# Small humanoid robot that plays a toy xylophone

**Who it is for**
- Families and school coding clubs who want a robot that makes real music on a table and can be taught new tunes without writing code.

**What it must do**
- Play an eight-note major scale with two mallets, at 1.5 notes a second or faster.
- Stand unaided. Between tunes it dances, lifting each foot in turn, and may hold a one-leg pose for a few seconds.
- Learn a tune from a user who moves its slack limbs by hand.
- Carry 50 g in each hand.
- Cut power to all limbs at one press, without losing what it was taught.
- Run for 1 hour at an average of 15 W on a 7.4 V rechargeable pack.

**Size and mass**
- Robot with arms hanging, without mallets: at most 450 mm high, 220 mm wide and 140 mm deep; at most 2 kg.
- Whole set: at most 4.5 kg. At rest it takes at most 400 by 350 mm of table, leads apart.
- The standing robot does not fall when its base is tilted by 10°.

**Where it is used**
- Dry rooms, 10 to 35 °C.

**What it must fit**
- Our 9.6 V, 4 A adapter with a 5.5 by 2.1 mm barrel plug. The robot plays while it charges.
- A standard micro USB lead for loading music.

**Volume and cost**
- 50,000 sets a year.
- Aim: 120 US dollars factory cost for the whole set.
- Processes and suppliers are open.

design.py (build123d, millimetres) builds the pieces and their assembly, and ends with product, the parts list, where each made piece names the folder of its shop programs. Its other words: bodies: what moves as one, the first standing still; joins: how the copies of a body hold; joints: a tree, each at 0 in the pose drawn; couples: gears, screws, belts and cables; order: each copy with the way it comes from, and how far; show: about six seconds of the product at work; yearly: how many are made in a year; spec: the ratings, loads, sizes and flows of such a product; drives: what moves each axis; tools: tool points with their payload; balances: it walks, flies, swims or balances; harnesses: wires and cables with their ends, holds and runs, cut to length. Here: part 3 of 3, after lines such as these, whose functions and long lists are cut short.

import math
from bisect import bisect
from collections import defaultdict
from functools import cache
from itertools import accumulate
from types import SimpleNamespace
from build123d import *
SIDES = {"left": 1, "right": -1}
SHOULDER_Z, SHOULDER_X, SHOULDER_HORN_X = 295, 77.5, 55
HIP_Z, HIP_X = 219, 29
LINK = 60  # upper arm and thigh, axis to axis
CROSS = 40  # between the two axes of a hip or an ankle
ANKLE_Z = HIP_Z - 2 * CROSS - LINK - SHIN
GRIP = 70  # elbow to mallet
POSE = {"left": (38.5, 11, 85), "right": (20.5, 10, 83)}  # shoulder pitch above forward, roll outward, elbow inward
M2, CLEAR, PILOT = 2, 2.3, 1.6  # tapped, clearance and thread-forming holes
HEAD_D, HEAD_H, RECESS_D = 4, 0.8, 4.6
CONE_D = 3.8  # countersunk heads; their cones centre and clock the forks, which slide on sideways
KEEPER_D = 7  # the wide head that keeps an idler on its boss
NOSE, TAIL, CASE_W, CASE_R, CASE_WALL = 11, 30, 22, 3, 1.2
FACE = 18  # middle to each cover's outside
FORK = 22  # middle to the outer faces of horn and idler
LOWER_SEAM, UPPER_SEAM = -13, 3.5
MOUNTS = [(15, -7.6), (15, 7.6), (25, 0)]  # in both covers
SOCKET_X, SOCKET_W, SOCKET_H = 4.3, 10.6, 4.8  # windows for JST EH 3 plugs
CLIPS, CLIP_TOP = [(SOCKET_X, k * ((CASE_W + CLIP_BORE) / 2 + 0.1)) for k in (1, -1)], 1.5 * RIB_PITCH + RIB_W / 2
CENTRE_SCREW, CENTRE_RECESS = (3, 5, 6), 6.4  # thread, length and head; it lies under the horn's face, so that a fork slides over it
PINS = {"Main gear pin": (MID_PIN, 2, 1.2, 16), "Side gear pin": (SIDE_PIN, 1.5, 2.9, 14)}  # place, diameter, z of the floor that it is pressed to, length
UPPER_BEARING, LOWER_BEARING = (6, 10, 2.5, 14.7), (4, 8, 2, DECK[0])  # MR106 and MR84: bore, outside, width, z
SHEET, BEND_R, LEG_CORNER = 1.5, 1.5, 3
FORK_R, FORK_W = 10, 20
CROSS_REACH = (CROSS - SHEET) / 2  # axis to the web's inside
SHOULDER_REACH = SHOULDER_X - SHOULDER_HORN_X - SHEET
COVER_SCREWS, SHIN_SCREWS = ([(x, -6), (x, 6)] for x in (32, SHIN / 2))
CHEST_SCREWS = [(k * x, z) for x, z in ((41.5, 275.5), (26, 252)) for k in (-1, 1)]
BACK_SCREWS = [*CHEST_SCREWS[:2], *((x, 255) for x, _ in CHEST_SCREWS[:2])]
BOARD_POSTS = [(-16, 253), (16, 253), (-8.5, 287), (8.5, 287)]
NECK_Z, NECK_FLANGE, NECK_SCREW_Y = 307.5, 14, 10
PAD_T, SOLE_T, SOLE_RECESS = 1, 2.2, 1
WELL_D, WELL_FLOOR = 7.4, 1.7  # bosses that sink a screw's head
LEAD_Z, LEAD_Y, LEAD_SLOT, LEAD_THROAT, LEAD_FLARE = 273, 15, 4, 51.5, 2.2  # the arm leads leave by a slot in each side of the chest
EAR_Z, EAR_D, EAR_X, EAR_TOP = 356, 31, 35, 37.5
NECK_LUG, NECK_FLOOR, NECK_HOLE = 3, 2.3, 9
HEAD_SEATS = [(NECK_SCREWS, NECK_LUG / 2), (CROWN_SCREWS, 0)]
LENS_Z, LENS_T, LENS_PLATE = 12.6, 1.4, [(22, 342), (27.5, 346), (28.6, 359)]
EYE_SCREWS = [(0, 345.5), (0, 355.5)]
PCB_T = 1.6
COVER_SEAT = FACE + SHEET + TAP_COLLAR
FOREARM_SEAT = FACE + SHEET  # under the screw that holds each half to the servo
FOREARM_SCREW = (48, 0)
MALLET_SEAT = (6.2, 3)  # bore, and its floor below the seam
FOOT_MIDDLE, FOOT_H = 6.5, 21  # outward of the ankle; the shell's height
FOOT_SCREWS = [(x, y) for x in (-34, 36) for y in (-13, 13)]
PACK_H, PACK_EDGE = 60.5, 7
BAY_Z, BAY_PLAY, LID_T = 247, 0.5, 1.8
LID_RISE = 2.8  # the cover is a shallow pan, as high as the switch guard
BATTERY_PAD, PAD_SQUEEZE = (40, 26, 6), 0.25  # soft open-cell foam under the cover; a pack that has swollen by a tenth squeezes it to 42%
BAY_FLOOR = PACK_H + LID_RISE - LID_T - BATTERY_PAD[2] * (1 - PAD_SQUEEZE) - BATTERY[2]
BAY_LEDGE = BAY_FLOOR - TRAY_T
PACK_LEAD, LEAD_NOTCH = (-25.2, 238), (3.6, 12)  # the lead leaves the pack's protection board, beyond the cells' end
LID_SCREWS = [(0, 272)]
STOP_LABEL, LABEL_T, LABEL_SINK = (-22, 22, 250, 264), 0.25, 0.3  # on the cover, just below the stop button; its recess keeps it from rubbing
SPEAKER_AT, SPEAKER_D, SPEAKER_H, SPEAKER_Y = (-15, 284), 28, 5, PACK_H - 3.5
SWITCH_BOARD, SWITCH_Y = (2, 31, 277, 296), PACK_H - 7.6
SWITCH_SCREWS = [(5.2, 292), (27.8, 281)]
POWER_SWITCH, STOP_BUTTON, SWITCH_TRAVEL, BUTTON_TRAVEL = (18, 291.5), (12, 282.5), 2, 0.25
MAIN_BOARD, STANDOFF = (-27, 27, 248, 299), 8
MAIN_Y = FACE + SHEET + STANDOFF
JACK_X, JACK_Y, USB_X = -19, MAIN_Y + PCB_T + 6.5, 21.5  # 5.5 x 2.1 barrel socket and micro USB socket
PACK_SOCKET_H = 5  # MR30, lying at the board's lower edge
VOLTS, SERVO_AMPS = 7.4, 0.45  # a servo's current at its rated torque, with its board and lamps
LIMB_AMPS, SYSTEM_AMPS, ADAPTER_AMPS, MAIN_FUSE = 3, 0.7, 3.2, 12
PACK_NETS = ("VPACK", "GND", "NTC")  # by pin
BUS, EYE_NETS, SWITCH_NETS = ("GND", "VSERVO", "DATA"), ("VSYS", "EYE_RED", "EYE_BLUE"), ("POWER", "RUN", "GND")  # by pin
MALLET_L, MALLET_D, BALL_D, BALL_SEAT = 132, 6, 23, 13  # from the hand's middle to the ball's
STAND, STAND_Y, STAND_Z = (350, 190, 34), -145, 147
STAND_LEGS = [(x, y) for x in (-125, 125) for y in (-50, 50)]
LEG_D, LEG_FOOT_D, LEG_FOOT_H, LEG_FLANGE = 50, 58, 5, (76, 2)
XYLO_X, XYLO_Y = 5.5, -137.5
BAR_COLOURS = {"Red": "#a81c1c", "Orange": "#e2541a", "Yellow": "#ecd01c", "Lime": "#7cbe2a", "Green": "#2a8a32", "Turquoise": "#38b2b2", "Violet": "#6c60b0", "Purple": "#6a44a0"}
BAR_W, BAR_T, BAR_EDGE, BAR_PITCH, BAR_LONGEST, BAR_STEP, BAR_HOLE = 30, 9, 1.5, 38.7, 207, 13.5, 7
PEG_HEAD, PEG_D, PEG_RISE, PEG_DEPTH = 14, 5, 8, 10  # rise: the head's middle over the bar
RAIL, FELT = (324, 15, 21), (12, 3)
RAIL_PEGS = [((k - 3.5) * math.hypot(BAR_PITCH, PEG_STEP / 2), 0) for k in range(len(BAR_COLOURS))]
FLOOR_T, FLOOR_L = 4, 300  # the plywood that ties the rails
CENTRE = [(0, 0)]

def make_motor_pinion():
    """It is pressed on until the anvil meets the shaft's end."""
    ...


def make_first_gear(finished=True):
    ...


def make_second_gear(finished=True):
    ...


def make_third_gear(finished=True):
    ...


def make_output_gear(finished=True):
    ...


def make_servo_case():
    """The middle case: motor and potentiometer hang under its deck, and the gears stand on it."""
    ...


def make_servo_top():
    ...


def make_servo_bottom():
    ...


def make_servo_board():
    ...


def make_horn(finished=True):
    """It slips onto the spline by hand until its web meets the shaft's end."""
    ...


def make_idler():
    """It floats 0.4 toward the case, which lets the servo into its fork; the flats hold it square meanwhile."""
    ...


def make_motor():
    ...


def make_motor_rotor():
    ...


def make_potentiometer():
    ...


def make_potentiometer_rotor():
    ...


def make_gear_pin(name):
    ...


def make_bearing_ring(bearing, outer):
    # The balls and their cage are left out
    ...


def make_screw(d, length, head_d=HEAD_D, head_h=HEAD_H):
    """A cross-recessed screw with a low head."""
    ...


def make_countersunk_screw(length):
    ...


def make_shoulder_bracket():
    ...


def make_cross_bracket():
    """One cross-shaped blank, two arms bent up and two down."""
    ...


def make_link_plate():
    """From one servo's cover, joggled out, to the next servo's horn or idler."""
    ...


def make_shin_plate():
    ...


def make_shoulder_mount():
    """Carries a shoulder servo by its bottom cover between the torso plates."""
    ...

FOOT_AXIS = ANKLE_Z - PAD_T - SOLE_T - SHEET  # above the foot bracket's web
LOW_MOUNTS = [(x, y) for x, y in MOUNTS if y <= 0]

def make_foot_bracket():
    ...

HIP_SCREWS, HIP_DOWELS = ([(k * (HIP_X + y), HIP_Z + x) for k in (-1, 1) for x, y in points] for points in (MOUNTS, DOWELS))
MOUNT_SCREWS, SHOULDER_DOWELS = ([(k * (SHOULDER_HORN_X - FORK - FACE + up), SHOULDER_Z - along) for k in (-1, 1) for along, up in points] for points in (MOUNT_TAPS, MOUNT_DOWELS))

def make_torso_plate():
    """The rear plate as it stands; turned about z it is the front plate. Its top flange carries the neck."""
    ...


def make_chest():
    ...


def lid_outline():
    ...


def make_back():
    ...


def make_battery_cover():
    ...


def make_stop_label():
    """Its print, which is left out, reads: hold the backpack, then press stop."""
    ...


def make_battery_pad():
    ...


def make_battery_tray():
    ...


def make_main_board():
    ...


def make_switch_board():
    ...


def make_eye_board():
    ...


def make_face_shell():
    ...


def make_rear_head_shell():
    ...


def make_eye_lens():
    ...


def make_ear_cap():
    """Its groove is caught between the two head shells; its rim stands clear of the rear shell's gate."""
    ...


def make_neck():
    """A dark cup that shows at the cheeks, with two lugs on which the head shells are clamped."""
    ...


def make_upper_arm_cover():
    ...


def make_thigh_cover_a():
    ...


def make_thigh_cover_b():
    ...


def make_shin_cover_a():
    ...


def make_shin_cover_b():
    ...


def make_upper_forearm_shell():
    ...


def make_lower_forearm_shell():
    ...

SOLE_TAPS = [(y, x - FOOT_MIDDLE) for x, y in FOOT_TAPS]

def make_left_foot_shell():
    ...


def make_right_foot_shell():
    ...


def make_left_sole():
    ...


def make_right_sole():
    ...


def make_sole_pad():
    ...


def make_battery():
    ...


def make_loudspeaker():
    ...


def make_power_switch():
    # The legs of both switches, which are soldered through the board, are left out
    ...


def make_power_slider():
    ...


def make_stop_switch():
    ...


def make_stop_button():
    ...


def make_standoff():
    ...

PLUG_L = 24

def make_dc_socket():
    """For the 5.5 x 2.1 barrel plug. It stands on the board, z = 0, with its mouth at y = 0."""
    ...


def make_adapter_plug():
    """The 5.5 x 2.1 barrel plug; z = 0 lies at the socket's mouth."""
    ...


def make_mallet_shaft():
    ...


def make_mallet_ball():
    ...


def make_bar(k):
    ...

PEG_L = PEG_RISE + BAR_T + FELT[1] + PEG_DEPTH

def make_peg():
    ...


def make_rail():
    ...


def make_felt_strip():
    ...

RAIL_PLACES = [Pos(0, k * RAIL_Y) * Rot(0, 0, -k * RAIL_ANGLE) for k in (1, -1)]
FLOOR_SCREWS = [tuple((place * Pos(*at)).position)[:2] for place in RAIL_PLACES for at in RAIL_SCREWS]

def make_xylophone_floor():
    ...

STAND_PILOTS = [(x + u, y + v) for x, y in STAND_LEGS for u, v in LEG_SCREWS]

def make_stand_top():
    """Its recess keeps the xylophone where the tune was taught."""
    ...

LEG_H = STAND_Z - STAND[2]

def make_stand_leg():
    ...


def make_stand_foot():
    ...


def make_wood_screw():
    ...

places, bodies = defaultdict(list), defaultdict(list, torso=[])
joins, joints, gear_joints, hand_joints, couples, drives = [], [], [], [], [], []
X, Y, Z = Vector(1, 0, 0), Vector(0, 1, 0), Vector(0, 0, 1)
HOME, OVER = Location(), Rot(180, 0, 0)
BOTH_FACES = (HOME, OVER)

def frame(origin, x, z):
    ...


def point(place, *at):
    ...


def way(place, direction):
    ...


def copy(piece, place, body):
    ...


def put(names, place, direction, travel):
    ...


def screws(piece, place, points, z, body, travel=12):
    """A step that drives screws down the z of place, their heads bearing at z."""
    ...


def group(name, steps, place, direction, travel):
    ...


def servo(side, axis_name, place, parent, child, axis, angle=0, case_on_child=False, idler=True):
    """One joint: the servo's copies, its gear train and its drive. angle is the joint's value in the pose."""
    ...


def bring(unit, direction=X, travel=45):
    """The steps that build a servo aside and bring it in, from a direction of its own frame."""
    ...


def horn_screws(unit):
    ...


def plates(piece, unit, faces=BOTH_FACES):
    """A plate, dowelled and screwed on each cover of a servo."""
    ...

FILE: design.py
def arm(side, s):
    pitch, roll, bend = POSE[side]
    shoulder, upper_arm, forearm = (f"{side} {link}" for link in ("shoulder", "upper arm", "forearm"))
    root = Pos(s * SHOULDER_X, 0, SHOULDER_Z) * Rot(-pitch, 0, 0)
    upper = root * Rot(0, 0, s * roll - 90)
    fore = upper * Pos(LINK, 0, 0) * Rot(0, 0, -s * bend)
    return SimpleNamespace(
        root=root,
        pitch=servo(side, "shoulder pitch", frame((s * (SHOULDER_HORN_X - FORK), 0, SHOULDER_Z), -Z, s * X), "torso", shoulder, -X, pitch, idler=False),
        roll=servo(side, "shoulder roll", upper, shoulder, upper_arm, way(root, s * Z), roll, case_on_child=True),
        elbow=servo(side, "elbow", fore, upper_arm, forearm, way(root, -s * Z), bend, case_on_child=True),
        bracket=copy("Shoulder bracket", root * frame((-s * SHOULDER_REACH, 0, 0), Y, s * X), shoulder))


def leg(side, s):
    hip, thigh, shin, ankle, foot = (f"{side} {link}" for link in ("hip", "thigh", "shin", "ankle", "foot"))

    def at(z):
        return s * HIP_X, 0, z

    return SimpleNamespace(
        roll=servo(side, "hip roll", frame(at(HIP_Z), Z, -Y), "torso", hip, -s * Y),
        pitch=servo(side, "hip pitch", frame(at(HIP_Z - CROSS), -Z, -s * X), hip, thigh, -X, case_on_child=True),
        knee=servo(side, "knee", frame(at(HIP_Z - CROSS - LINK), -Z, -s * X), thigh, shin, X, case_on_child=True),
        ankle=servo(side, "ankle pitch", frame(at(ANKLE_Z + CROSS), Z, -s * X), shin, ankle, -X),
        foot=servo(side, "ankle roll", frame(at(ANKLE_Z), s * X, -Y), ankle, foot, -s * Y, case_on_child=True),
        hip_cross=copy("Cross bracket", Pos(*at(HIP_Z - CROSS_REACH)), hip),
        ankle_cross=copy("Cross bracket", Pos(*at(ANKLE_Z + CROSS_REACH)) * OVER, ankle))


arms = {s: arm(side, s) for side, s in SIDES.items()}
legs = {s: leg(side, s) for side, s in SIDES.items()}
FRONT, REAR = frame((0, 0, 0), X, -Y), frame((0, 0, 0), -X, Y)  # x across, y up, z out of the chest or the back


def covers(unit, pieces, holes, upper_first=True):
    """Two covers, screwed on from either side of a link. A mirrored pair lies with its bulge forward."""
    steps = []
    for face, piece in zip(BOTH_FACES, pieces if upper_first else pieces[::-1]):
        place = unit.place * face
        steps += [put(copy(piece, place, unit.fixed), place, Z, 30), screws("Screw M2x4", place, holes, COVER_SEAT + WELL_FLOOR, unit.fixed, 14)]
    return steps


def build_frame():
    steps = [{"put": [copy("Torso plate", HOME, "torso")]}]
    for s in SIDES.values():
        unit = arms[s].pitch
        mount = [*bring(unit), put(copy("Shoulder mount", unit.place * Pos(0, 0, -FACE), "torso"), unit.place, -Z, 20),
                 screws("Mounting screw", unit.place * OVER, MOUNTS, FACE + SHEET, "torso")]
        steps += [*bring(legs[s].roll, Z), *group(f"{unit.name} mount", mount, HOME, -Y, 45)]
    steps.append(put(copy("Torso plate", Rot(0, 0, 180), "torso"), HOME, -Y, 30))
    for face in (FRONT, REAR):
        steps += [screws("Mounting screw", face, HIP_SCREWS, FACE + SHEET, "torso"), screws("Screw M2x4", face, MOUNT_SCREWS, FACE + SHEET, "torso")]
    board, socket = copy("Main board", REAR * Pos(0, 0, MAIN_Y), "torso"), copy("DC socket", REAR * Pos(JACK_X, MAIN_BOARD[3], MAIN_Y + PCB_T), "torso")
    joins.append([socket, board, "solder"])
    return [*steps,
            screws("Standoff", REAR, BOARD_POSTS, FACE + SHEET, "torso"),
            *group("main board", [{"put": [board]}, put(socket, REAR, Z, 5)], REAR, Z, 20),
            screws("Screw M2x5", REAR, BOARD_POSTS, MAIN_Y + PCB_T, "torso"),
            put(copy("Neck", HOME, "torso"), HOME, Z, 20),
            screws("Screw M2x5", HOME, [(0, k * NECK_SCREW_Y) for k in (1, -1)], NECK_Z + NECK_FLOOR, "torso", 80)]


def build_arm(side, limb):
    fore, forearm = limb.elbow.place, limb.elbow.fixed
    hand = fore * OVER * Pos(GRIP, 0, 0)
    lower, upper = copy("Lower forearm shell", fore * OVER, forearm), copy("Upper forearm shell", fore, forearm)
    shaft, ball = copy("Mallet shaft", hand * Pos(0, 0, MALLET_SEAT[1]), forearm), copy("Mallet ball", fore * Pos(GRIP, 0, -MALLET_L), forearm)
    joins.append([ball, shaft, "glue"])
    mallet = [{"put": [lower]}, put(shaft, hand, Z, 20), screws("Tapping screw 2x10", hand * OVER, CENTRE, WELL_FLOOR - MALLET_SEAT[1], forearm), put(ball, hand, Z, 20)]
    steps = [*bring(limb.elbow), *group(f"{side} hand", mallet, fore, -Z, 25), put(upper, fore, Z, 25),
             *(screws("Mounting screw", fore * face, MOUNTS[2:], FOREARM_SEAT, forearm) for face in BOTH_FACES),
             screws("Tapping screw 2x6", fore, [FOREARM_SCREW], WELL_FLOOR, forearm, 28),
             *group(f"{side} upper arm", [*bring(limb.roll), *plates("Link plate", limb.roll)], limb.roll.place, -X, 45),
             *horn_screws(limb.elbow)]
    outward = SIDES[side] * X
    return [put(limb.bracket, HOME, outward, 10), *horn_screws(limb.pitch), *group(f"{side} arm", steps, HOME, outward, 110), *horn_screws(limb.roll),
            *covers(limb.roll, ["Upper arm cover"] * 2, COVER_SCREWS)]


def build_leg(side, limb):
    s, foot = SIDES[side], limb.foot.fixed
    ground = Pos(s * (HIP_X + FOOT_MIDDLE), 0, PAD_T + SOLE_T) * Rot(0, 0, -90)
    sole, shell = (copy(f"{side.title()} {piece}", ground, foot) for piece in ("sole", "foot shell"))
    pad = copy("Sole pad", ground * (Pos(0, 0, -PAD_T - SOLE_T) if s > 0 else Pos(0, 0, -SOLE_T) * OVER), foot)
    joins.append([pad, sole, "glue"])

    def from_below(screw, holes):
        return screws(screw, ground * OVER, [(x, -s * y) for x, y in holes], SOLE_T - SOLE_RECESS, foot)

    steps = [*bring(limb.foot),
             put(copy("Foot bracket", frame((s * HIP_X, 0, ANKLE_Z - FOOT_AXIS), s * X, Z), foot), HOME, -Z, 30),
             *(screws("Foot screw", limb.foot.place * face, [(x, k * y) for x, y in LOW_MOUNTS], FACE + SHEET, foot) for face, k in zip(BOTH_FACES, (s, -s))),
             put(limb.ankle_cross, HOME, Z, 30), *horn_screws(limb.foot),
             put(sole, HOME, -Z, 10), from_below("Screw M2x4", SOLE_TAPS),
             put(shell, HOME, s * X, 65), from_below("Tapping screw 2x6", FOOT_SCREWS), put(pad, HOME, -Z, 10),
             *bring(limb.ankle), *horn_screws(limb.ankle), *plates("Shin plate", limb.ankle, [HOME]), *bring(limb.knee, -Z), *plates("Shin plate", limb.ankle, [OVER]),
             *(screws("Mounting screw", limb.knee.place * face, MOUNTS, FACE + SHEET, limb.knee.fixed) for face in BOTH_FACES),
             *group(f"{side} thigh", [*bring(limb.pitch), *plates("Link plate", limb.pitch)], HOME, Z, 40), *horn_screws(limb.knee),
             put(limb.hip_cross, HOME, Z, 30), *horn_screws(limb.pitch),
             *covers(limb.knee, ["Shin cover A", "Shin cover B"], SHIN_SCREWS, s > 0),
             *covers(limb.pitch, ["Thigh cover A", "Thigh cover B"], COVER_SCREWS, s > 0)]
    return [*group(f"{side} leg", steps, HOME, -Z, 40), *horn_screws(limb.roll)]


def build_head():
    face = [{"put": [copy("Face shell", FRONT, "torso")]},
            put(copy("Eye lens", FRONT, "torso"), FRONT, -Z, 40),
            put(copy("Eye board", FRONT * Pos(0, 0, LENS_Z - PCB_T), "torso"), FRONT, -Z, 20),
            screws("Tapping screw 2x20", REAR, EYE_SCREWS, PCB_T - LENS_Z, "torso", 35),
            put([copy("Ear cap", frame((s * EAR_X, 0, EAR_Z), Y, s * X), "torso") for s in SIDES.values()], FRONT, -Z, 20)]
    return [*group("face", face, FRONT, Z, 40), put(copy("Rear head shell", REAR, "torso"), REAR, Z, 40),
            *(screws("Tapping screw 2x30", REAR, points, seat + WELL_FLOOR, "torso", 70) for points, seat in HEAD_SEATS)]


SWITCH_PLACES = [REAR * Pos(*at, SWITCH_Y) for at in (POWER_SWITCH, STOP_BUTTON)]
PLUG_AT = point(REAR, JACK_X, MAIN_BOARD[3], JACK_Y)


def close_torso():
    back, board = copy("Back", REAR, "torso"), copy("Switch board", REAR * Pos(0, 0, SWITCH_Y - PCB_T), "torso")
    speaker = copy("Loudspeaker", REAR * Pos(*SPEAKER_AT, SPEAKER_Y), "torso")
    lid, pad = copy("Battery cover", REAR, "torso"), copy("Battery pad", REAR * Pos(0, BAY_Z, PACK_H + LID_RISE - LID_T - BATTERY_PAD[2]), "torso")
    battery, tray = copy("Battery", REAR * Pos(0, BAY_Z, BAY_FLOOR), "torso"), copy("Battery tray", REAR * Pos(0, BAY_Z, BAY_LEDGE), "torso")
    label = copy("Stop label", REAR * Pos(0, 0, PACK_H + LID_RISE - LABEL_SINK), "torso")
    joins.extend([[speaker, back, "glue"], [pad, lid, "glue"], [label, lid, "glue"], [tray, battery, "glue"]])
    switches = [{"put": [board]}]
    for place, fixed, moving, along, travel in zip(SWITCH_PLACES, ("Power switch", "Stop switch"), ("Power slider", "Stop button"), (-X, -Z), (SWITCH_TRAVEL, BUTTON_TRAVEL)):
        pair = [copy(fixed, place, "torso"), copy(moving, place, moving.lower())]
        # The slider has its own detent; the button is not held but springs back
        hand_joints.append({"name": moving.lower(), "type": "slide", "on": "torso", "moves": moving.lower(), "at": point(place, 0, 0, 3), "axis": way(place, along), "range": [0, travel], "holds_by": pair})
        joins.append([pair[0], board, "solder"])
        switches.append(put(pair, REAR, Z, 10))
    fitted = [{"put": [back]}, put(speaker, REAR, -Z, 60), *group("switches", switches, REAR, -Z, 65),
              screws("Tapping screw 2x6", FRONT, [(-x, z) for x, z in SWITCH_SCREWS], PCB_T - SWITCH_Y, "torso", 60)]
    return [put(copy("Chest", FRONT, "torso"), FRONT, Z, 45), screws("Screw M2x4", FRONT, CHEST_SCREWS, FACE + SHEET + WELL_FLOOR, "torso", 22),
            *group("backpack", fitted, REAR, Z, 45), screws("Screw M2x4", REAR, BACK_SCREWS, FACE + SHEET + WELL_FLOOR, "torso", 45),
            *group("pack", [{"put": [battery]}, put(tray, REAR, -Z, 5)], REAR, Z, 30),
            {"group": "lid", "steps": [{"put": [lid]}, put(pad, REAR, -Z, 5), put(label, REAR, Z, 5)]},
            {**put("@lid", REAR, (Y + Z).normalized(), 15), "turn": {"at": point(REAR, 0, lid_outline()[0][1], PACK_H), "axis": way(REAR, X), "angle": 22}},
            screws("Tapping screw 2x6", REAR, LID_SCREWS, PACK_H - HEAD_H, "torso"),
            put(copy("Adapter plug", Pos(*PLUG_AT), "torso"), HOME, Z, 12)]


def build_props():
    stand, instrument = Pos(0, STAND_Y, 0), Pos(XYLO_X, XYLO_Y, STAND_Z)
    top, floor = copy("Stand top", stand * Pos(0, 0, STAND_Z), "torso"), copy("Xylophone floor", instrument, "torso")
    table = [{"put": [top]},
             *(put([copy(piece, stand * Pos(*at), "torso") for piece in ("Stand leg", "Stand foot")], HOME, -Z, 20) for at in STAND_LEGS),
             screws("Wood screw", stand * OVER, [(x, -y) for x, y in STAND_PILOTS], LEG_FLANGE[1] - LEG_H, "torso", LEG_H + 25)]
    rails = [copy("Rail", instrument * place, "torso") for place in RAIL_PLACES]
    felts = [copy("Felt strip", instrument * place * Pos(0, 0, RAIL[2]), "torso") for place in RAIL_PLACES]
    bars = [copy(f"{colour} bar", instrument * Pos((k - 3.5) * BAR_PITCH, 0, RAIL[2] + FELT[1]), "torso") for k, colour in enumerate(BAR_COLOURS)]
    pegs = [[copy("Peg", instrument * place * Pos(*at, RAIL[2] - PEG_DEPTH + PEG_L), "torso") for at in RAIL_PEGS] for place in RAIL_PLACES]
    joins.extend([part, rail, "glue"] for rail, felt, row in zip(rails, felts, pegs) for part in (felt, *row))
    joins.extend([[floor, top, "rests"], *([bar, felt, "rests"] for bar in bars for felt in felts)])
    xylophone = [{"put": [floor]}, put(rails, HOME, Z, 10),
                 screws("Wood screw", instrument * OVER, FLOOR_SCREWS, FLOOR_T, "torso", 25),
                 put(felts, HOME, Z, 10), put(bars, HOME, Z, 10), put(pegs[0] + pegs[1], HOME, Z, 35)]
    return group("instrument", [*table, *group("xylophone", xylophone, HOME, Z, 20)], HOME, -Z, 20)


order = build_frame()
for side, s in SIDES.items():
    order += build_leg(side, legs[s])
order += [*close_torso(), *build_head()]
for side, s in SIDES.items():
    order += build_arm(side, arms[s])
order += build_props()

# ======== Wiring ========
# Adapter: 9.6 V, 4 A, by its lead to the DC socket, the inlet transistor Q6 and the switching charger U4, which draws up to 3.2 A. That runs the robot,
#   and what is left charges the pack at up to 1.5 A, while the pack's thermistor reads 0 to 45 C. The pack makes up the peaks, and runs the robot outside that range.
#   Playing and charging at once leave 1.5 W in the board, which the vents' air and the standoffs take away.
# Pack: 7.4 V, 15 A, by the AWG16 lead and MR30 plug (15 A) to J2 and the 12 A time-lag fuse, which passes all motors' starting current.
# Servo rail: 7.4 V, 7.2 A at rated torque, switched by Q1 with a soft start. The stop button pulls Q1's driver off and tells the controller.
#   J3 and J4 feed the arms' chains (1.35 A each), J5 and J6 the legs' (2.25 A each), by JST EH (3 A) and AWG24, with the one-wire bus.
#   A breaker on each stops the rail when its mean current passes 3 A (a stalled leg: after 1 to 3 s); a resettable fuse takes short circuits.
#   In each servo a DRV8837 (1.8 A) drives the motor (1.3 A at stall); an ATtiny412 reads the potentiometer, and falls back to rated torque when stalled.
# System rail: 7.4 V, 0.7 A, fused at 1 A and switched by Q3 from the power switch (J7). It feeds the eyes (J9) and two step-down converters of 2 A:
#   3.3 V for controller, radio and card, and 5 V for the amplifier alone, which drives the loudspeaker (J8).

harnesses = []
PLUG_TO_CLIP = 20


def lead(name, start, end, route, nets, sizes, amps, after):
    """One lead between two ends. route: free lengths, points on the way and holds, in turn."""
    holds = {f"hold {k}": item for k, item in enumerate(route) if isinstance(item, dict)}
    run = [f"hold {k}" if isinstance(item, dict) else item for k, item in enumerate(route)]
    harnesses.append({"name": name, "after": after, "ends": {"a": start, "b": end}, "holds": holds, "runs": [["a", *run, "b"]],
                      "wires": [[net, f"a.{pin}", f"b.{pin}", size, 0.01 if net in ("DATA", "NTC") else amps] for pin, (net, size) in enumerate(zip(nets, sizes), 1)]})


def flank(unit, toward):
    """Which side of a servo, 1 or -1, faces that way."""
    return 1 if Vector(way(unit.place, Y)).dot(Vector(toward)) > 0 else -1


def socket(unit, toward):
    return {"board": unit.board, "ref": "J1" if flank(unit, toward) > 0 else "J2", "keyed": "both lie on one bus"}


def clip(unit, toward):
    """Grips a lead beside its socket, so that no joint pulls or bends it at the plug."""
    x, y = CLIPS[flank(unit, toward) < 0]
    return {"by": unit.top, "at": point(unit.place, x, y, (UPPER_SEAM + CLIP_TOP) / 2), "along": way(unit.place, Z)}


def across_joint(before, out, unit, into, route, step, first=None, last=None):
    """A link from one servo to the next, through the clip of each. out, into: the sides that it leaves and enters by. first, last: later steps for its ends."""
    def end(servo, toward, later):
        when = {"after": later} if later else {}
        bow = [PLUG_TO_CLIP, point(servo.place, SOCKET_X, flank(servo, toward) * (CASE_W / 2 + 5.5), -6)]
        return {**socket(servo, toward), **when}, bow, {**clip(servo, toward), **when}

    (start, bow_out, clip_out), (finish, bow_in, clip_in) = end(before, out, first), end(unit, into, last)
    return unit, start, finish, [*bow_out, clip_out, *route, clip_in, *bow_in], step


def main(ref):
    return {"board": "Main board-1", "ref": ref}


def chain(*links):
    """A limb's leads, from the main board outward. links: (servo fed, start, end, route, step)."""
    for k, (unit, start, end, route, after) in enumerate(links):
        nets = BUS if k else (BUS[0], f"{BUS[1]}_{start['ref']}>{BUS[1]}", BUS[2])
        lead(f"{unit.name} lead", {"keyed": "the limbs' sockets are alike", **start}, end, route, nets, ["AWG24 silicone black"] * 3, round((len(links) - k) * SERVO_AMPS, 2), after)


def wire_side(side, s):
    def via(*points):
        return [[s * x, y, z] for x, y, z in points]

    def on_arm(*points):
        return [point(a.roll.place, x, s * y, z) for x, y, z in points]

    a, b = arms[s], legs[s]
    inner, outer = way(a.roll.place, -s * Y), way(a.roll.place, s * Y)
    tie = {"tie": b.hip_cross, "at": [s * (HIP_X - FORK_W / 2 - 1.5), FORK_W / 2 + 3, HIP_Z - CROSS_REACH + 1.5], "along": [0, 1, 0]}  # round the bracket's rear arm, between the hip's two axes
    chain((a.pitch, main("J3" if s > 0 else "J4"), socket(a.pitch, Y), [40, *via((34, 24, 281), (33, 22, 289), (25, 20, 291))], "@main board"),
          across_joint(a.pitch, -Y, a.roll, inner, [135, *via((46, -14, 285), (47, -15, 277), (54, -LEAD_Y, LEAD_Z)), *on_arm((20, -20, -30), (30, -23, -15), (26, -21, 4), (15, -17, 17))],
                       f"@{a.pitch.name} mount", last=f"@{side} arm"),
          across_joint(a.roll, outer, a.elbow, way(a.elbow.place, -s * Y), [122, *on_arm((11, 13, 14), (24, 12.6, 8), (34, 8, -4), (38, -5, -8), (41, -17, 3), (45, -13, 15))], f"@{side} upper arm"))
    chain((b.roll, main("J5" if s > 0 else "J6"), socket(b.roll, s * X), [62, *via((35, 25, 259), (36, 23, 247), (43, 19, 238), (45, 12, 228))], "@main board"),
          across_joint(b.roll, -s * X, b.pitch, Y, [68, *via((15, -17, 216), (16, -10, 204)), tie, 64, *via((15, 25, 196), (11, 26, 183), (14, 16, 175))], f"@{side} leg"),
          across_joint(b.pitch, -Y, b.knee, Y, [86, *via((15, -13, 168), (20, -13, 152), (26, -3, 142), (21, 10, 134), (15, 14, 121))], f"@{side} thigh"),
          (b.ankle, socket(b.knee, -Y), socket(b.ankle, -Y), [62, *via((36, -16, 109), (32, -14, 88), (36, -16, 68))], f"@{b.knee.name} servo"),
          across_joint(b.ankle, Y, b.foot, Z, [95, *via((14, 17, 59), (13, 19, 44), (13, 6, 33), (16, -10, 32), (25, -15, 31))], f"@{b.foot.name} servo", first=f"@{b.ankle.name} servo"))


for side, s in SIDES.items():
    wire_side(side, s)

FINE = [f"AWG30 silicone {colour}" for colour in ("red", "white", "black")]
lead("eye lead", {**main("J9"), "after": "DC socket-1", "keyed": "the switch lead does not reach it"}, {"board": "Eye board-1", "ref": "J1"},
     [125, [0, 8, 270], [0, 0, 288], [0, 0, 312], [-5, 10, 330], [4, 12, 348]], EYE_NETS, FINE, 0.03, "Neck-1")
lead("switch lead", main("J7"), {"board": "Switch board-1", "ref": "J1"}, [70, [-11, 42, 281], [-3, 46, 285], [-5, 39, 295], [-17, 37, 292]], SWITCH_NETS, FINE, 0.01, "@main board")
lead("loudspeaker lead", main("J8"), {"on": "Loudspeaker-1", "by": "lead", "at": point(REAR, SPEAKER_AT[0] - 9, SPEAKER_AT[1], SPEAKER_Y - 3), "out": [0, -1, 0], "row": [0, 0, 1]},
     [70, [3, 40, 279], [13, 42, 276], [17, 41, 292], [26, 44, 290]], ("SPEAKER_A", "SPEAKER_B"), FINE[::2], 0.5, "@main board")
lead("battery lead", {"on": "Main board-1", "ref": "J2", "by": "MR30", "at": point(REAR, 0, MAIN_BOARD[2] - 0.1, MAIN_Y + PCB_T + PACK_SOCKET_H / 2), "out": [0, 0, -1], "row": [1, 0, 0]},
     {"on": "Battery-1", "by": "lead", "at": point(REAR, *PACK_LEAD, BAY_FLOOR), "out": [0, -1, 0], "row": [0, 0, 1]},
     [88, [-3, 28, 227], [-4, 16, 219], [4, 14, 218], [12, 25, 224], [19, 26, 235]], PACK_NETS, ("AWG16 silicone red", "AWG16 silicone black", "AWG22 silicone white"),
     round(len(drives) * SERVO_AMPS + SYSTEM_AMPS, 1), "@backpack")

TRAIL = [(20, 37, 354), (28, 39, 365), (40, 40, 363), (72, 41, 340), (121, 43, 287), (150, 44, 254), (200, 46, 209), (233, 47, 191), (277, 49, 154), (322, 50, 122), (358, 52, 113), (398, 53, 80), (436, 54, 48), (472, 55, 31)]
harnesses.append({"name": "adapter lead",
                  "ends": {"plug": {"on": "DC socket-1", "drawn": "Adapter plug-1", "by": "barrel", "at": point(Pos(*PLUG_AT), 0, 0, PLUG_L), "out": [0, 0, 1]},
                           "table": {"by": "open", "at": [510, 57, 3], "out": [-0.8, 0, 0.6]}},
                  "runs": [{"via": ["plug", 660, *map(list, TRAIL), "table"], "dressed": True}],
                  "cables": [{"kind": "2x0.25 grey cable", "d": 2.2, "from": "plug", "to": "table", "cores": [["VADAPTER", "1", "1", "red", ADAPTER_AMPS], ["GND", "2", "2", "black", ADAPTER_AMPS]]}]})


# ======== The tune: a scale from red to purple with the feet still, then a step with each foot ========

STROKES = [("right", 16.5, 78, 84), ("right", 14.7, 54, 84), ("right", 15, 31, 84), ("right", 18, 4, 84),
           ("left", 16.7, 12, 84), ("left", 14.7, 37, 84), ("left", 14.9, 60, 84), ("left", 14.8, 65, 58)]  # as POSE, with the ball on each bar
MALLET_LIFT, FLOURISH = 16, (42, 100, 40)
LEAN, STEP = 9, (13, 18, 40)  # the hip roll that brings the weight over one foot; the other leg's hip roll, hip pitch and knee
SWAY_TIME, STEP_TIME = 0.8, 0.4  # seconds: slow enough to keep the pressure inside the standing foot's pad


def arm_at(side, *angles):
    return {f"{side} {axis}": round(angle - drawn, 1) for axis, angle, drawn in zip(("shoulder pitch", "shoulder roll", "elbow"), angles, POSE[side])}


def leg_at(side, roll, pitch=0, knee=0):
    """The ankle keeps the sole level."""
    return {f"{side} {axis}": angle for axis, angle in {"hip roll": roll, "hip pitch": pitch, "knee": knee, "ankle pitch": knee - pitch, "ankle roll": -roll}.items()}


show = [{"light": True, "seconds": 0.1}]
for side, pitch, *aim in STROKES:
    lifted = arm_at(side, pitch + MALLET_LIFT, *aim)
    show += [{"move": lifted, "seconds": 0.3}, {"move": arm_at(side, pitch, *aim), "seconds": 0.1}, {"move": lifted, "seconds": 0.1}]
show.append({"move": {**arm_at("left", *FLOURISH), **arm_at("right", *FLOURISH)}, "seconds": 0.5})
for free, standing in (("left", "right"), ("right", "left")):
    leaning = {**leg_at(free, LEAN), **leg_at(standing, -LEAN)}
    show += [{"move": leaning, "seconds": SWAY_TIME}, {"move": leg_at(free, *STEP), "seconds": STEP_TIME}, {"move": leaning, "seconds": STEP_TIME}]
show.append({"move": {drive["joint"]: 0 for drive in drives}, "seconds": SWAY_TIME})


# ======== Pieces ========

def made(material, finish, *names, **more):
    return {name: {"folder": name.lower().replace(" ", "_"), "material": material, "finish": finish, **more} for name in names}


def bought(name_sold, *parts, **more):
    return {name: {"bought": name_sold, "material": material, "finish": finish, "grams": grams, **more} for name, material, finish, grams in parts}


def thread(male, pitch, z0, z1, d=M2):
    return {"male": male, "d": d, "pitch": pitch, "from": [0, 0, z0], "to": [0, 0, z1]}


MACHINE_SCREWS = {f"Screw M2x{length}": length for length in (4, 5)}
COUNTERSUNK_SCREWS = {"Horn screw": 5, "Idler screw": 5, "Foot screw": 5}
KEEPER_L = 4
TAPPING_SCREWS = {"Mounting screw": (M2, 5), "Case screw": (M2, 26), **{f"Tapping screw 2x{length}": (M2, length) for length in (6, 10, 20, 30)}}
pieces = {
    **made("PA6-GF30", "black plastic", "Servo case", "Servo top", "Servo bottom"),
    **made("alloy steel 42CrMo4", "steel", "Motor pinion", "First gear", "Second gear", "Third gear", "Output gear"),
    **made("aluminium A380", "aluminium", "Horn"),
    **made("acetal (POM)", "black plastic", "Idler"),
    **made("FR4", "green", "Servo board", "Main board", "Switch board", "Eye board"),
    **made("aluminium 5052-H32", "aluminium", "Torso plate", "Shoulder mount", "Shoulder bracket", "Cross bracket", "Link plate", "Shin plate", "Foot bracket"),
    **made("PC-ABS", "white plastic", "Chest", "Back", "Battery cover", "Face shell", "Rear head shell", "Upper arm cover", "Upper forearm shell", "Lower forearm shell",
           "Thigh cover A", "Thigh cover B", "Shin cover A", "Shin cover B", "Left foot shell", "Right foot shell"),
    **made("PC-ABS", "black plastic", "Neck", "Left sole", "Right sole"),
    **made("PC", "#d060ff plastic", "Eye lens"),
    **made("PC", "#e4e0f4 plastic", "Ear cap"),
    **made("rubber", "black rubber", "Sole pad"),
    **made("foam", "black foam", "Battery pad"),
    **made("PC V0", "black plastic", "Battery tray"),
    **made("PC", "#ecd01c plastic", "Stop label"),
    **made("beech", "white paint", "Mallet shaft"),
    **made("beech", "beech", "Mallet ball", "Peg"),
    **{name: entry for colour, paint in BAR_COLOURS.items() for name, entry in made("maple", f"{paint} paint", f"{colour} bar").items()},
    **made("walnut", "walnut", "Rail"),
    **made("felt", "#3a2a20 felt", "Felt strip"),
    **made("plywood", "#2a1c14 paint", "Xylophone floor"),
    **made("MDF", "white paint", "Stand top"),
    **bought("cabinet leg 50 x 113 with flange and foot", ("Stand leg", "aluminium", "aluminium", 62), ("Stand foot", "PP", "black plastic", 13)),
    **bought("flat-sided brushed DC motor 15.5 x 12 x 15 with knurled shaft, 7.4 V, 15000 rpm, 6 mN m and 1.3 A at stall", ("Motor", "steel", "zinc steel", 9), ("Motor rotor", "steel and copper", "copper", 4)),
    **bought("servo potentiometer 10 x 10 with acetal shaft, 5 kohm, 220 deg", ("Potentiometer", "PBT", "dark grey plastic", 0.9), ("Potentiometer rotor", "POM", "white plastic", 0.07)),
    **bought("ball bearing MR106, 6 x 10 x 2.5", ("Upper bearing outer ring", "bearing steel", "steel", 0.4), ("Upper bearing inner ring", "bearing steel", "steel", 0.3)),
    **bought("ball bearing MR84, 4 x 8 x 2", ("Lower bearing outer ring", "bearing steel", "steel", 0.25), ("Lower bearing inner ring", "bearing steel", "steel", 0.15)),
    **bought("lithium polymer pack 2S, 7.4 V, 2200 mAh, 15 A, 25 A for 10 s, with protection, balancer and 10k thermistor", ("Battery", "lithium cells", "black plastic", 88)),
    **bought("small loudspeaker 28 x 5, 4 ohm, 3 W", ("Loudspeaker", "steel", "zinc steel", 6)),
    **bought("slide switch SPDT, 8.6 x 4.4, 2 mm travel, lever 5, 12 V 0.1 A", ("Power switch", "steel", "zinc steel", 0.5), ("Power slider", "POM", "black plastic", 0.04)),
    **bought("tactile switch 6 x 6 x 9.5, 12 V 50 mA, 1.6 N", ("Stop switch", "PA6", "black plastic", 0.3), ("Stop button", "PA6", "red plastic", 0.1)),
    **bought("barrel socket 5.5 x 2.1 for circuit boards, 24 V 5 A", ("DC socket", "PBT", "black plastic", 1.4)),
    **bought("barrel plug 5.5 x 2.1 on the lead of a 9.6 V 4 A adapter", ("Adapter plug", "PVC", "white plastic", 3)),
    **bought("brass standoff M2 x 8, male and female", ("Standoff", "brass", "brass", 0.65), threads=[thread(True, 0.4, 0, -3), thread(False, 0.4, STANDOFF, STANDOFF - 5)]),
    **{name: {"bought": f"wafer-head screw M2 x {length} with locking patch", "material": "steel", "finish": "blackened steel", "threads": [thread(True, 0.4, 0, -length)]} for name, length in MACHINE_SCREWS.items()},
    **{name: {"bought": f"wafer-head thread-forming screw {d} x {length}", "material": "steel", "finish": "blackened steel", "threads": [thread(True, -0.4 * d, 0, -length, d)]} for name, (d, length) in TAPPING_SCREWS.items()},
    "Centre screw": {"bought": f"wafer-head screw M{CENTRE_SCREW[0]} x {CENTRE_SCREW[1]} with locking patch", "material": "steel", "finish": "blackened steel",
                     "threads": [thread(True, 0.5, 0, -CENTRE_SCREW[1], CENTRE_SCREW[0])]},
    **{name: {"bought": f"countersunk screw M2 x {length} with locking patch" if name == "Horn screw" else f"countersunk thread-forming screw 2 x {length}", "material": "steel", "finish": "blackened steel",
              "threads": [thread(True, 0.4 if name == "Horn screw" else -0.8, (M2 - CONE_D) / 2, -length)]} for name, length in COUNTERSUNK_SCREWS.items()},
    "Keeper screw": {"bought": f"washer-head thread-forming screw 2 x {KEEPER_L}", "material": "steel", "finish": "blackened steel", "threads": [thread(True, -0.8, 0, -KEEPER_L)]},
    **{name: {"bought": f"hardened and ground dowel pin {d} x {length}", "material": "bearing steel", "finish": "steel"} for name, (_, d, _, length) in PINS.items()},
    "Wood screw": {"bought": "WOOD 3x20"},
}


def copies(piece, shape):
    return [place * shape for place in places[piece]]


if __name__ == "__main__":
    assembly = Compound(children=[
        *copies("Servo case", make_servo_case()),  # Servo case
        *copies("Servo top", make_servo_top()),  # Servo top
        *copies("Servo bottom", make_servo_bottom()),  # Servo bottom
        *copies("Motor pinion", make_motor_pinion()),  # Motor pinion
        *copies("First gear", make_first_gear()),  # First gear
        *copies("Second gear", make_second_gear()),  # Second gear
        *copies("Third gear", make_third_gear()),  # Third gear
        *copies("Output gear", make_output_gear()),  # Output gear
        *copies("Horn", make_horn()),  # Horn
        *copies("Idler", make_idler()),  # Idler
        *copies("Servo board", make_servo_board()),  # Servo board
        *copies("Main board", make_main_board()),  # Main board
        *copies("Switch board", make_switch_board()),  # Switch board
        *copies("Eye board", make_eye_board()),  # Eye board
        *copies("Torso plate", make_torso_plate()),  # Torso plate
        *copies("Shoulder mount", make_shoulder_mount()),  # Shoulder mount
        *copies("Shoulder bracket", make_shoulder_bracket()),  # Shoulder bracket
        *copies("Cross bracket", make_cross_bracket()),  # Cross bracket
        *copies("Link plate", make_link_plate()),  # Link plate
        *copies("Shin plate", make_shin_plate()),  # Shin plate
        *copies("Foot bracket", make_foot_bracket()),  # Foot bracket
        *copies("Chest", make_chest()),  # Chest
        *copies("Back", make_back()),  # Back
        *copies("Battery cover", make_battery_cover()),  # Battery cover
        *copies("Face shell", make_face_shell()),  # Face shell
        *copies("Rear head shell", make_rear_head_shell()),  # Rear head shell
        *copies("Upper arm cover", make_upper_arm_cover()),  # Upper arm cover
        *copies("Upper forearm shell", make_upper_forearm_shell()),  # Upper forearm shell
        *copies("Lower forearm shell", make_lower_forearm_shell()),  # Lower forearm shell
        *copies("Thigh cover A", make_thigh_cover_a()),  # Thigh cover A
        *copies("Thigh cover B", make_thigh_cover_b()),  # Thigh cover B
        *copies("Shin cover A", make_shin_cover_a()),  # Shin cover A
        *copies("Shin cover B", make_shin_cover_b()),  # Shin cover B
        *copies("Left foot shell", make_left_foot_shell()),  # Left foot shell
        *copies("Right foot shell", make_right_foot_shell()),  # Right foot shell
        *copies("Neck", make_neck()),  # Neck
        *copies("Left sole", make_left_sole()),  # Left sole
        *copies("Right sole", make_right_sole()),  # Right sole
        *copies("Eye lens", make_eye_lens()),  # Eye lens
        *copies("Ear cap", make_ear_cap()),  # Ear cap
        *copies("Sole pad", make_sole_pad()),  # Sole pad
        *copies("Battery pad", make_battery_pad()),  # Battery pad
        *copies("Battery tray", make_battery_tray()),  # Battery tray
        *copies("Stop label", make_stop_label()),  # Stop label
        *copies("Mallet shaft", make_mallet_shaft()),  # Mallet shaft
        *copies("Mallet ball", make_mallet_ball()),  # Mallet ball
        *copies("Peg", make_peg()),  # Peg
        *copies("Red bar", make_bar(0)),  # Red bar
        *copies("Orange bar", make_bar(1)),  # Orange bar
        *copies("Yellow bar", make_bar(2)),  # Yellow bar
        *copies("Lime bar", make_bar(3)),  # Lime bar
        *copies("Green bar", make_bar(4)),  # Green bar
        *copies("Turquoise bar", make_bar(5)),  # Turquoise bar
        *copies("Violet bar", make_bar(6)),  # Violet bar
        *copies("Purple bar", make_bar(7)),  # Purple bar
        *copies("Rail", make_rail()),  # Rail
        *copies("Felt strip", make_felt_strip()),  # Felt strip
        *copies("Xylophone floor", make_xylophone_floor()),  # Xylophone floor
        *copies("Stand top", make_stand_top()),  # Stand top
        *copies("Stand leg", make_stand_leg()),  # Stand leg
        *copies("Stand foot", make_stand_foot()),  # Stand foot
        *copies("Motor", make_motor()),  # Motor
        *copies("Motor rotor", make_motor_rotor()),  # Motor rotor
        *copies("Potentiometer", make_potentiometer()),  # Potentiometer
        *copies("Potentiometer rotor", make_potentiometer_rotor()),  # Potentiometer rotor
        *copies("Upper bearing outer ring", make_bearing_ring(UPPER_BEARING, outer=True)),  # Upper bearing outer ring
        *copies("Upper bearing inner ring", make_bearing_ring(UPPER_BEARING, outer=False)),  # Upper bearing inner ring
        *copies("Lower bearing outer ring", make_bearing_ring(LOWER_BEARING, outer=True)),  # Lower bearing outer ring
        *copies("Lower bearing inner ring", make_bearing_ring(LOWER_BEARING, outer=False)),  # Lower bearing inner ring
        *copies("Battery", make_battery()),  # Battery
        *copies("Loudspeaker", make_loudspeaker()),  # Loudspeaker
        *copies("Power switch", make_power_switch()),  # Power switch
        *copies("Power slider", make_power_slider()),  # Power slider
        *copies("Stop switch", make_stop_switch()),  # Stop switch
        *copies("Stop button", make_stop_button()),  # Stop button
        *copies("DC socket", make_dc_socket()),  # DC socket
        *copies("Adapter plug", make_adapter_plug()),  # Adapter plug
        *copies("Standoff", make_standoff()),  # Standoff
        *copies("Screw M2x4", make_screw(M2, MACHINE_SCREWS["Screw M2x4"])),  # Screw M2x4
        *copies("Screw M2x5", make_screw(M2, MACHINE_SCREWS["Screw M2x5"])),  # Screw M2x5
        *copies("Horn screw", make_countersunk_screw(COUNTERSUNK_SCREWS["Horn screw"])),  # Horn screw
        *copies("Idler screw", make_countersunk_screw(COUNTERSUNK_SCREWS["Idler screw"])),  # Idler screw
        *copies("Foot screw", make_countersunk_screw(COUNTERSUNK_SCREWS["Foot screw"])),  # Foot screw
        *copies("Keeper screw", make_screw(M2, KEEPER_L, KEEPER_D)),  # Keeper screw
        *copies("Mounting screw", make_screw(*TAPPING_SCREWS["Mounting screw"])),  # Mounting screw
        *copies("Tapping screw 2x6", make_screw(*TAPPING_SCREWS["Tapping screw 2x6"])),  # Tapping screw 2x6
        *copies("Tapping screw 2x10", make_screw(*TAPPING_SCREWS["Tapping screw 2x10"])),  # Tapping screw 2x10
        *copies("Tapping screw 2x20", make_screw(*TAPPING_SCREWS["Tapping screw 2x20"])),  # Tapping screw 2x20
        *copies("Tapping screw 2x30", make_screw(*TAPPING_SCREWS["Tapping screw 2x30"])),  # Tapping screw 2x30
        *copies("Case screw", make_screw(*TAPPING_SCREWS["Case screw"])),  # Case screw
        *copies("Centre screw", make_screw(*CENTRE_SCREW)),  # Centre screw
        *copies("Main gear pin", make_gear_pin("Main gear pin")),  # Main gear pin
        *copies("Side gear pin", make_gear_pin("Side gear pin")),  # Side gear pin
        *copies("Wood screw", make_wood_screw()),  # Wood screw
    ])

product = {
    "name": "Small humanoid robot playing a xylophone",
    "yearly": 50000,
    "pieces": pieces,
    "bodies": dict(bodies),
    "joins": joins,
    "joints": joints + gear_joints + hand_joints,
    "couples": couples,
    "drives": drives,
    "tools": [{"on": f"Lower forearm shell-{k}", "at": point(limb.elbow.place, GRIP, 0, 0), "payload_kg": 0.05} for k, limb in enumerate(arms.values(), 1)],
    "balances": True,
    "harnesses": harnesses,
    "order": order,
    "show": show,
    "spec": {"grams": 1650 + 2300, "volts": VOLTS, "watts": 15, "run_hours": 1},
}
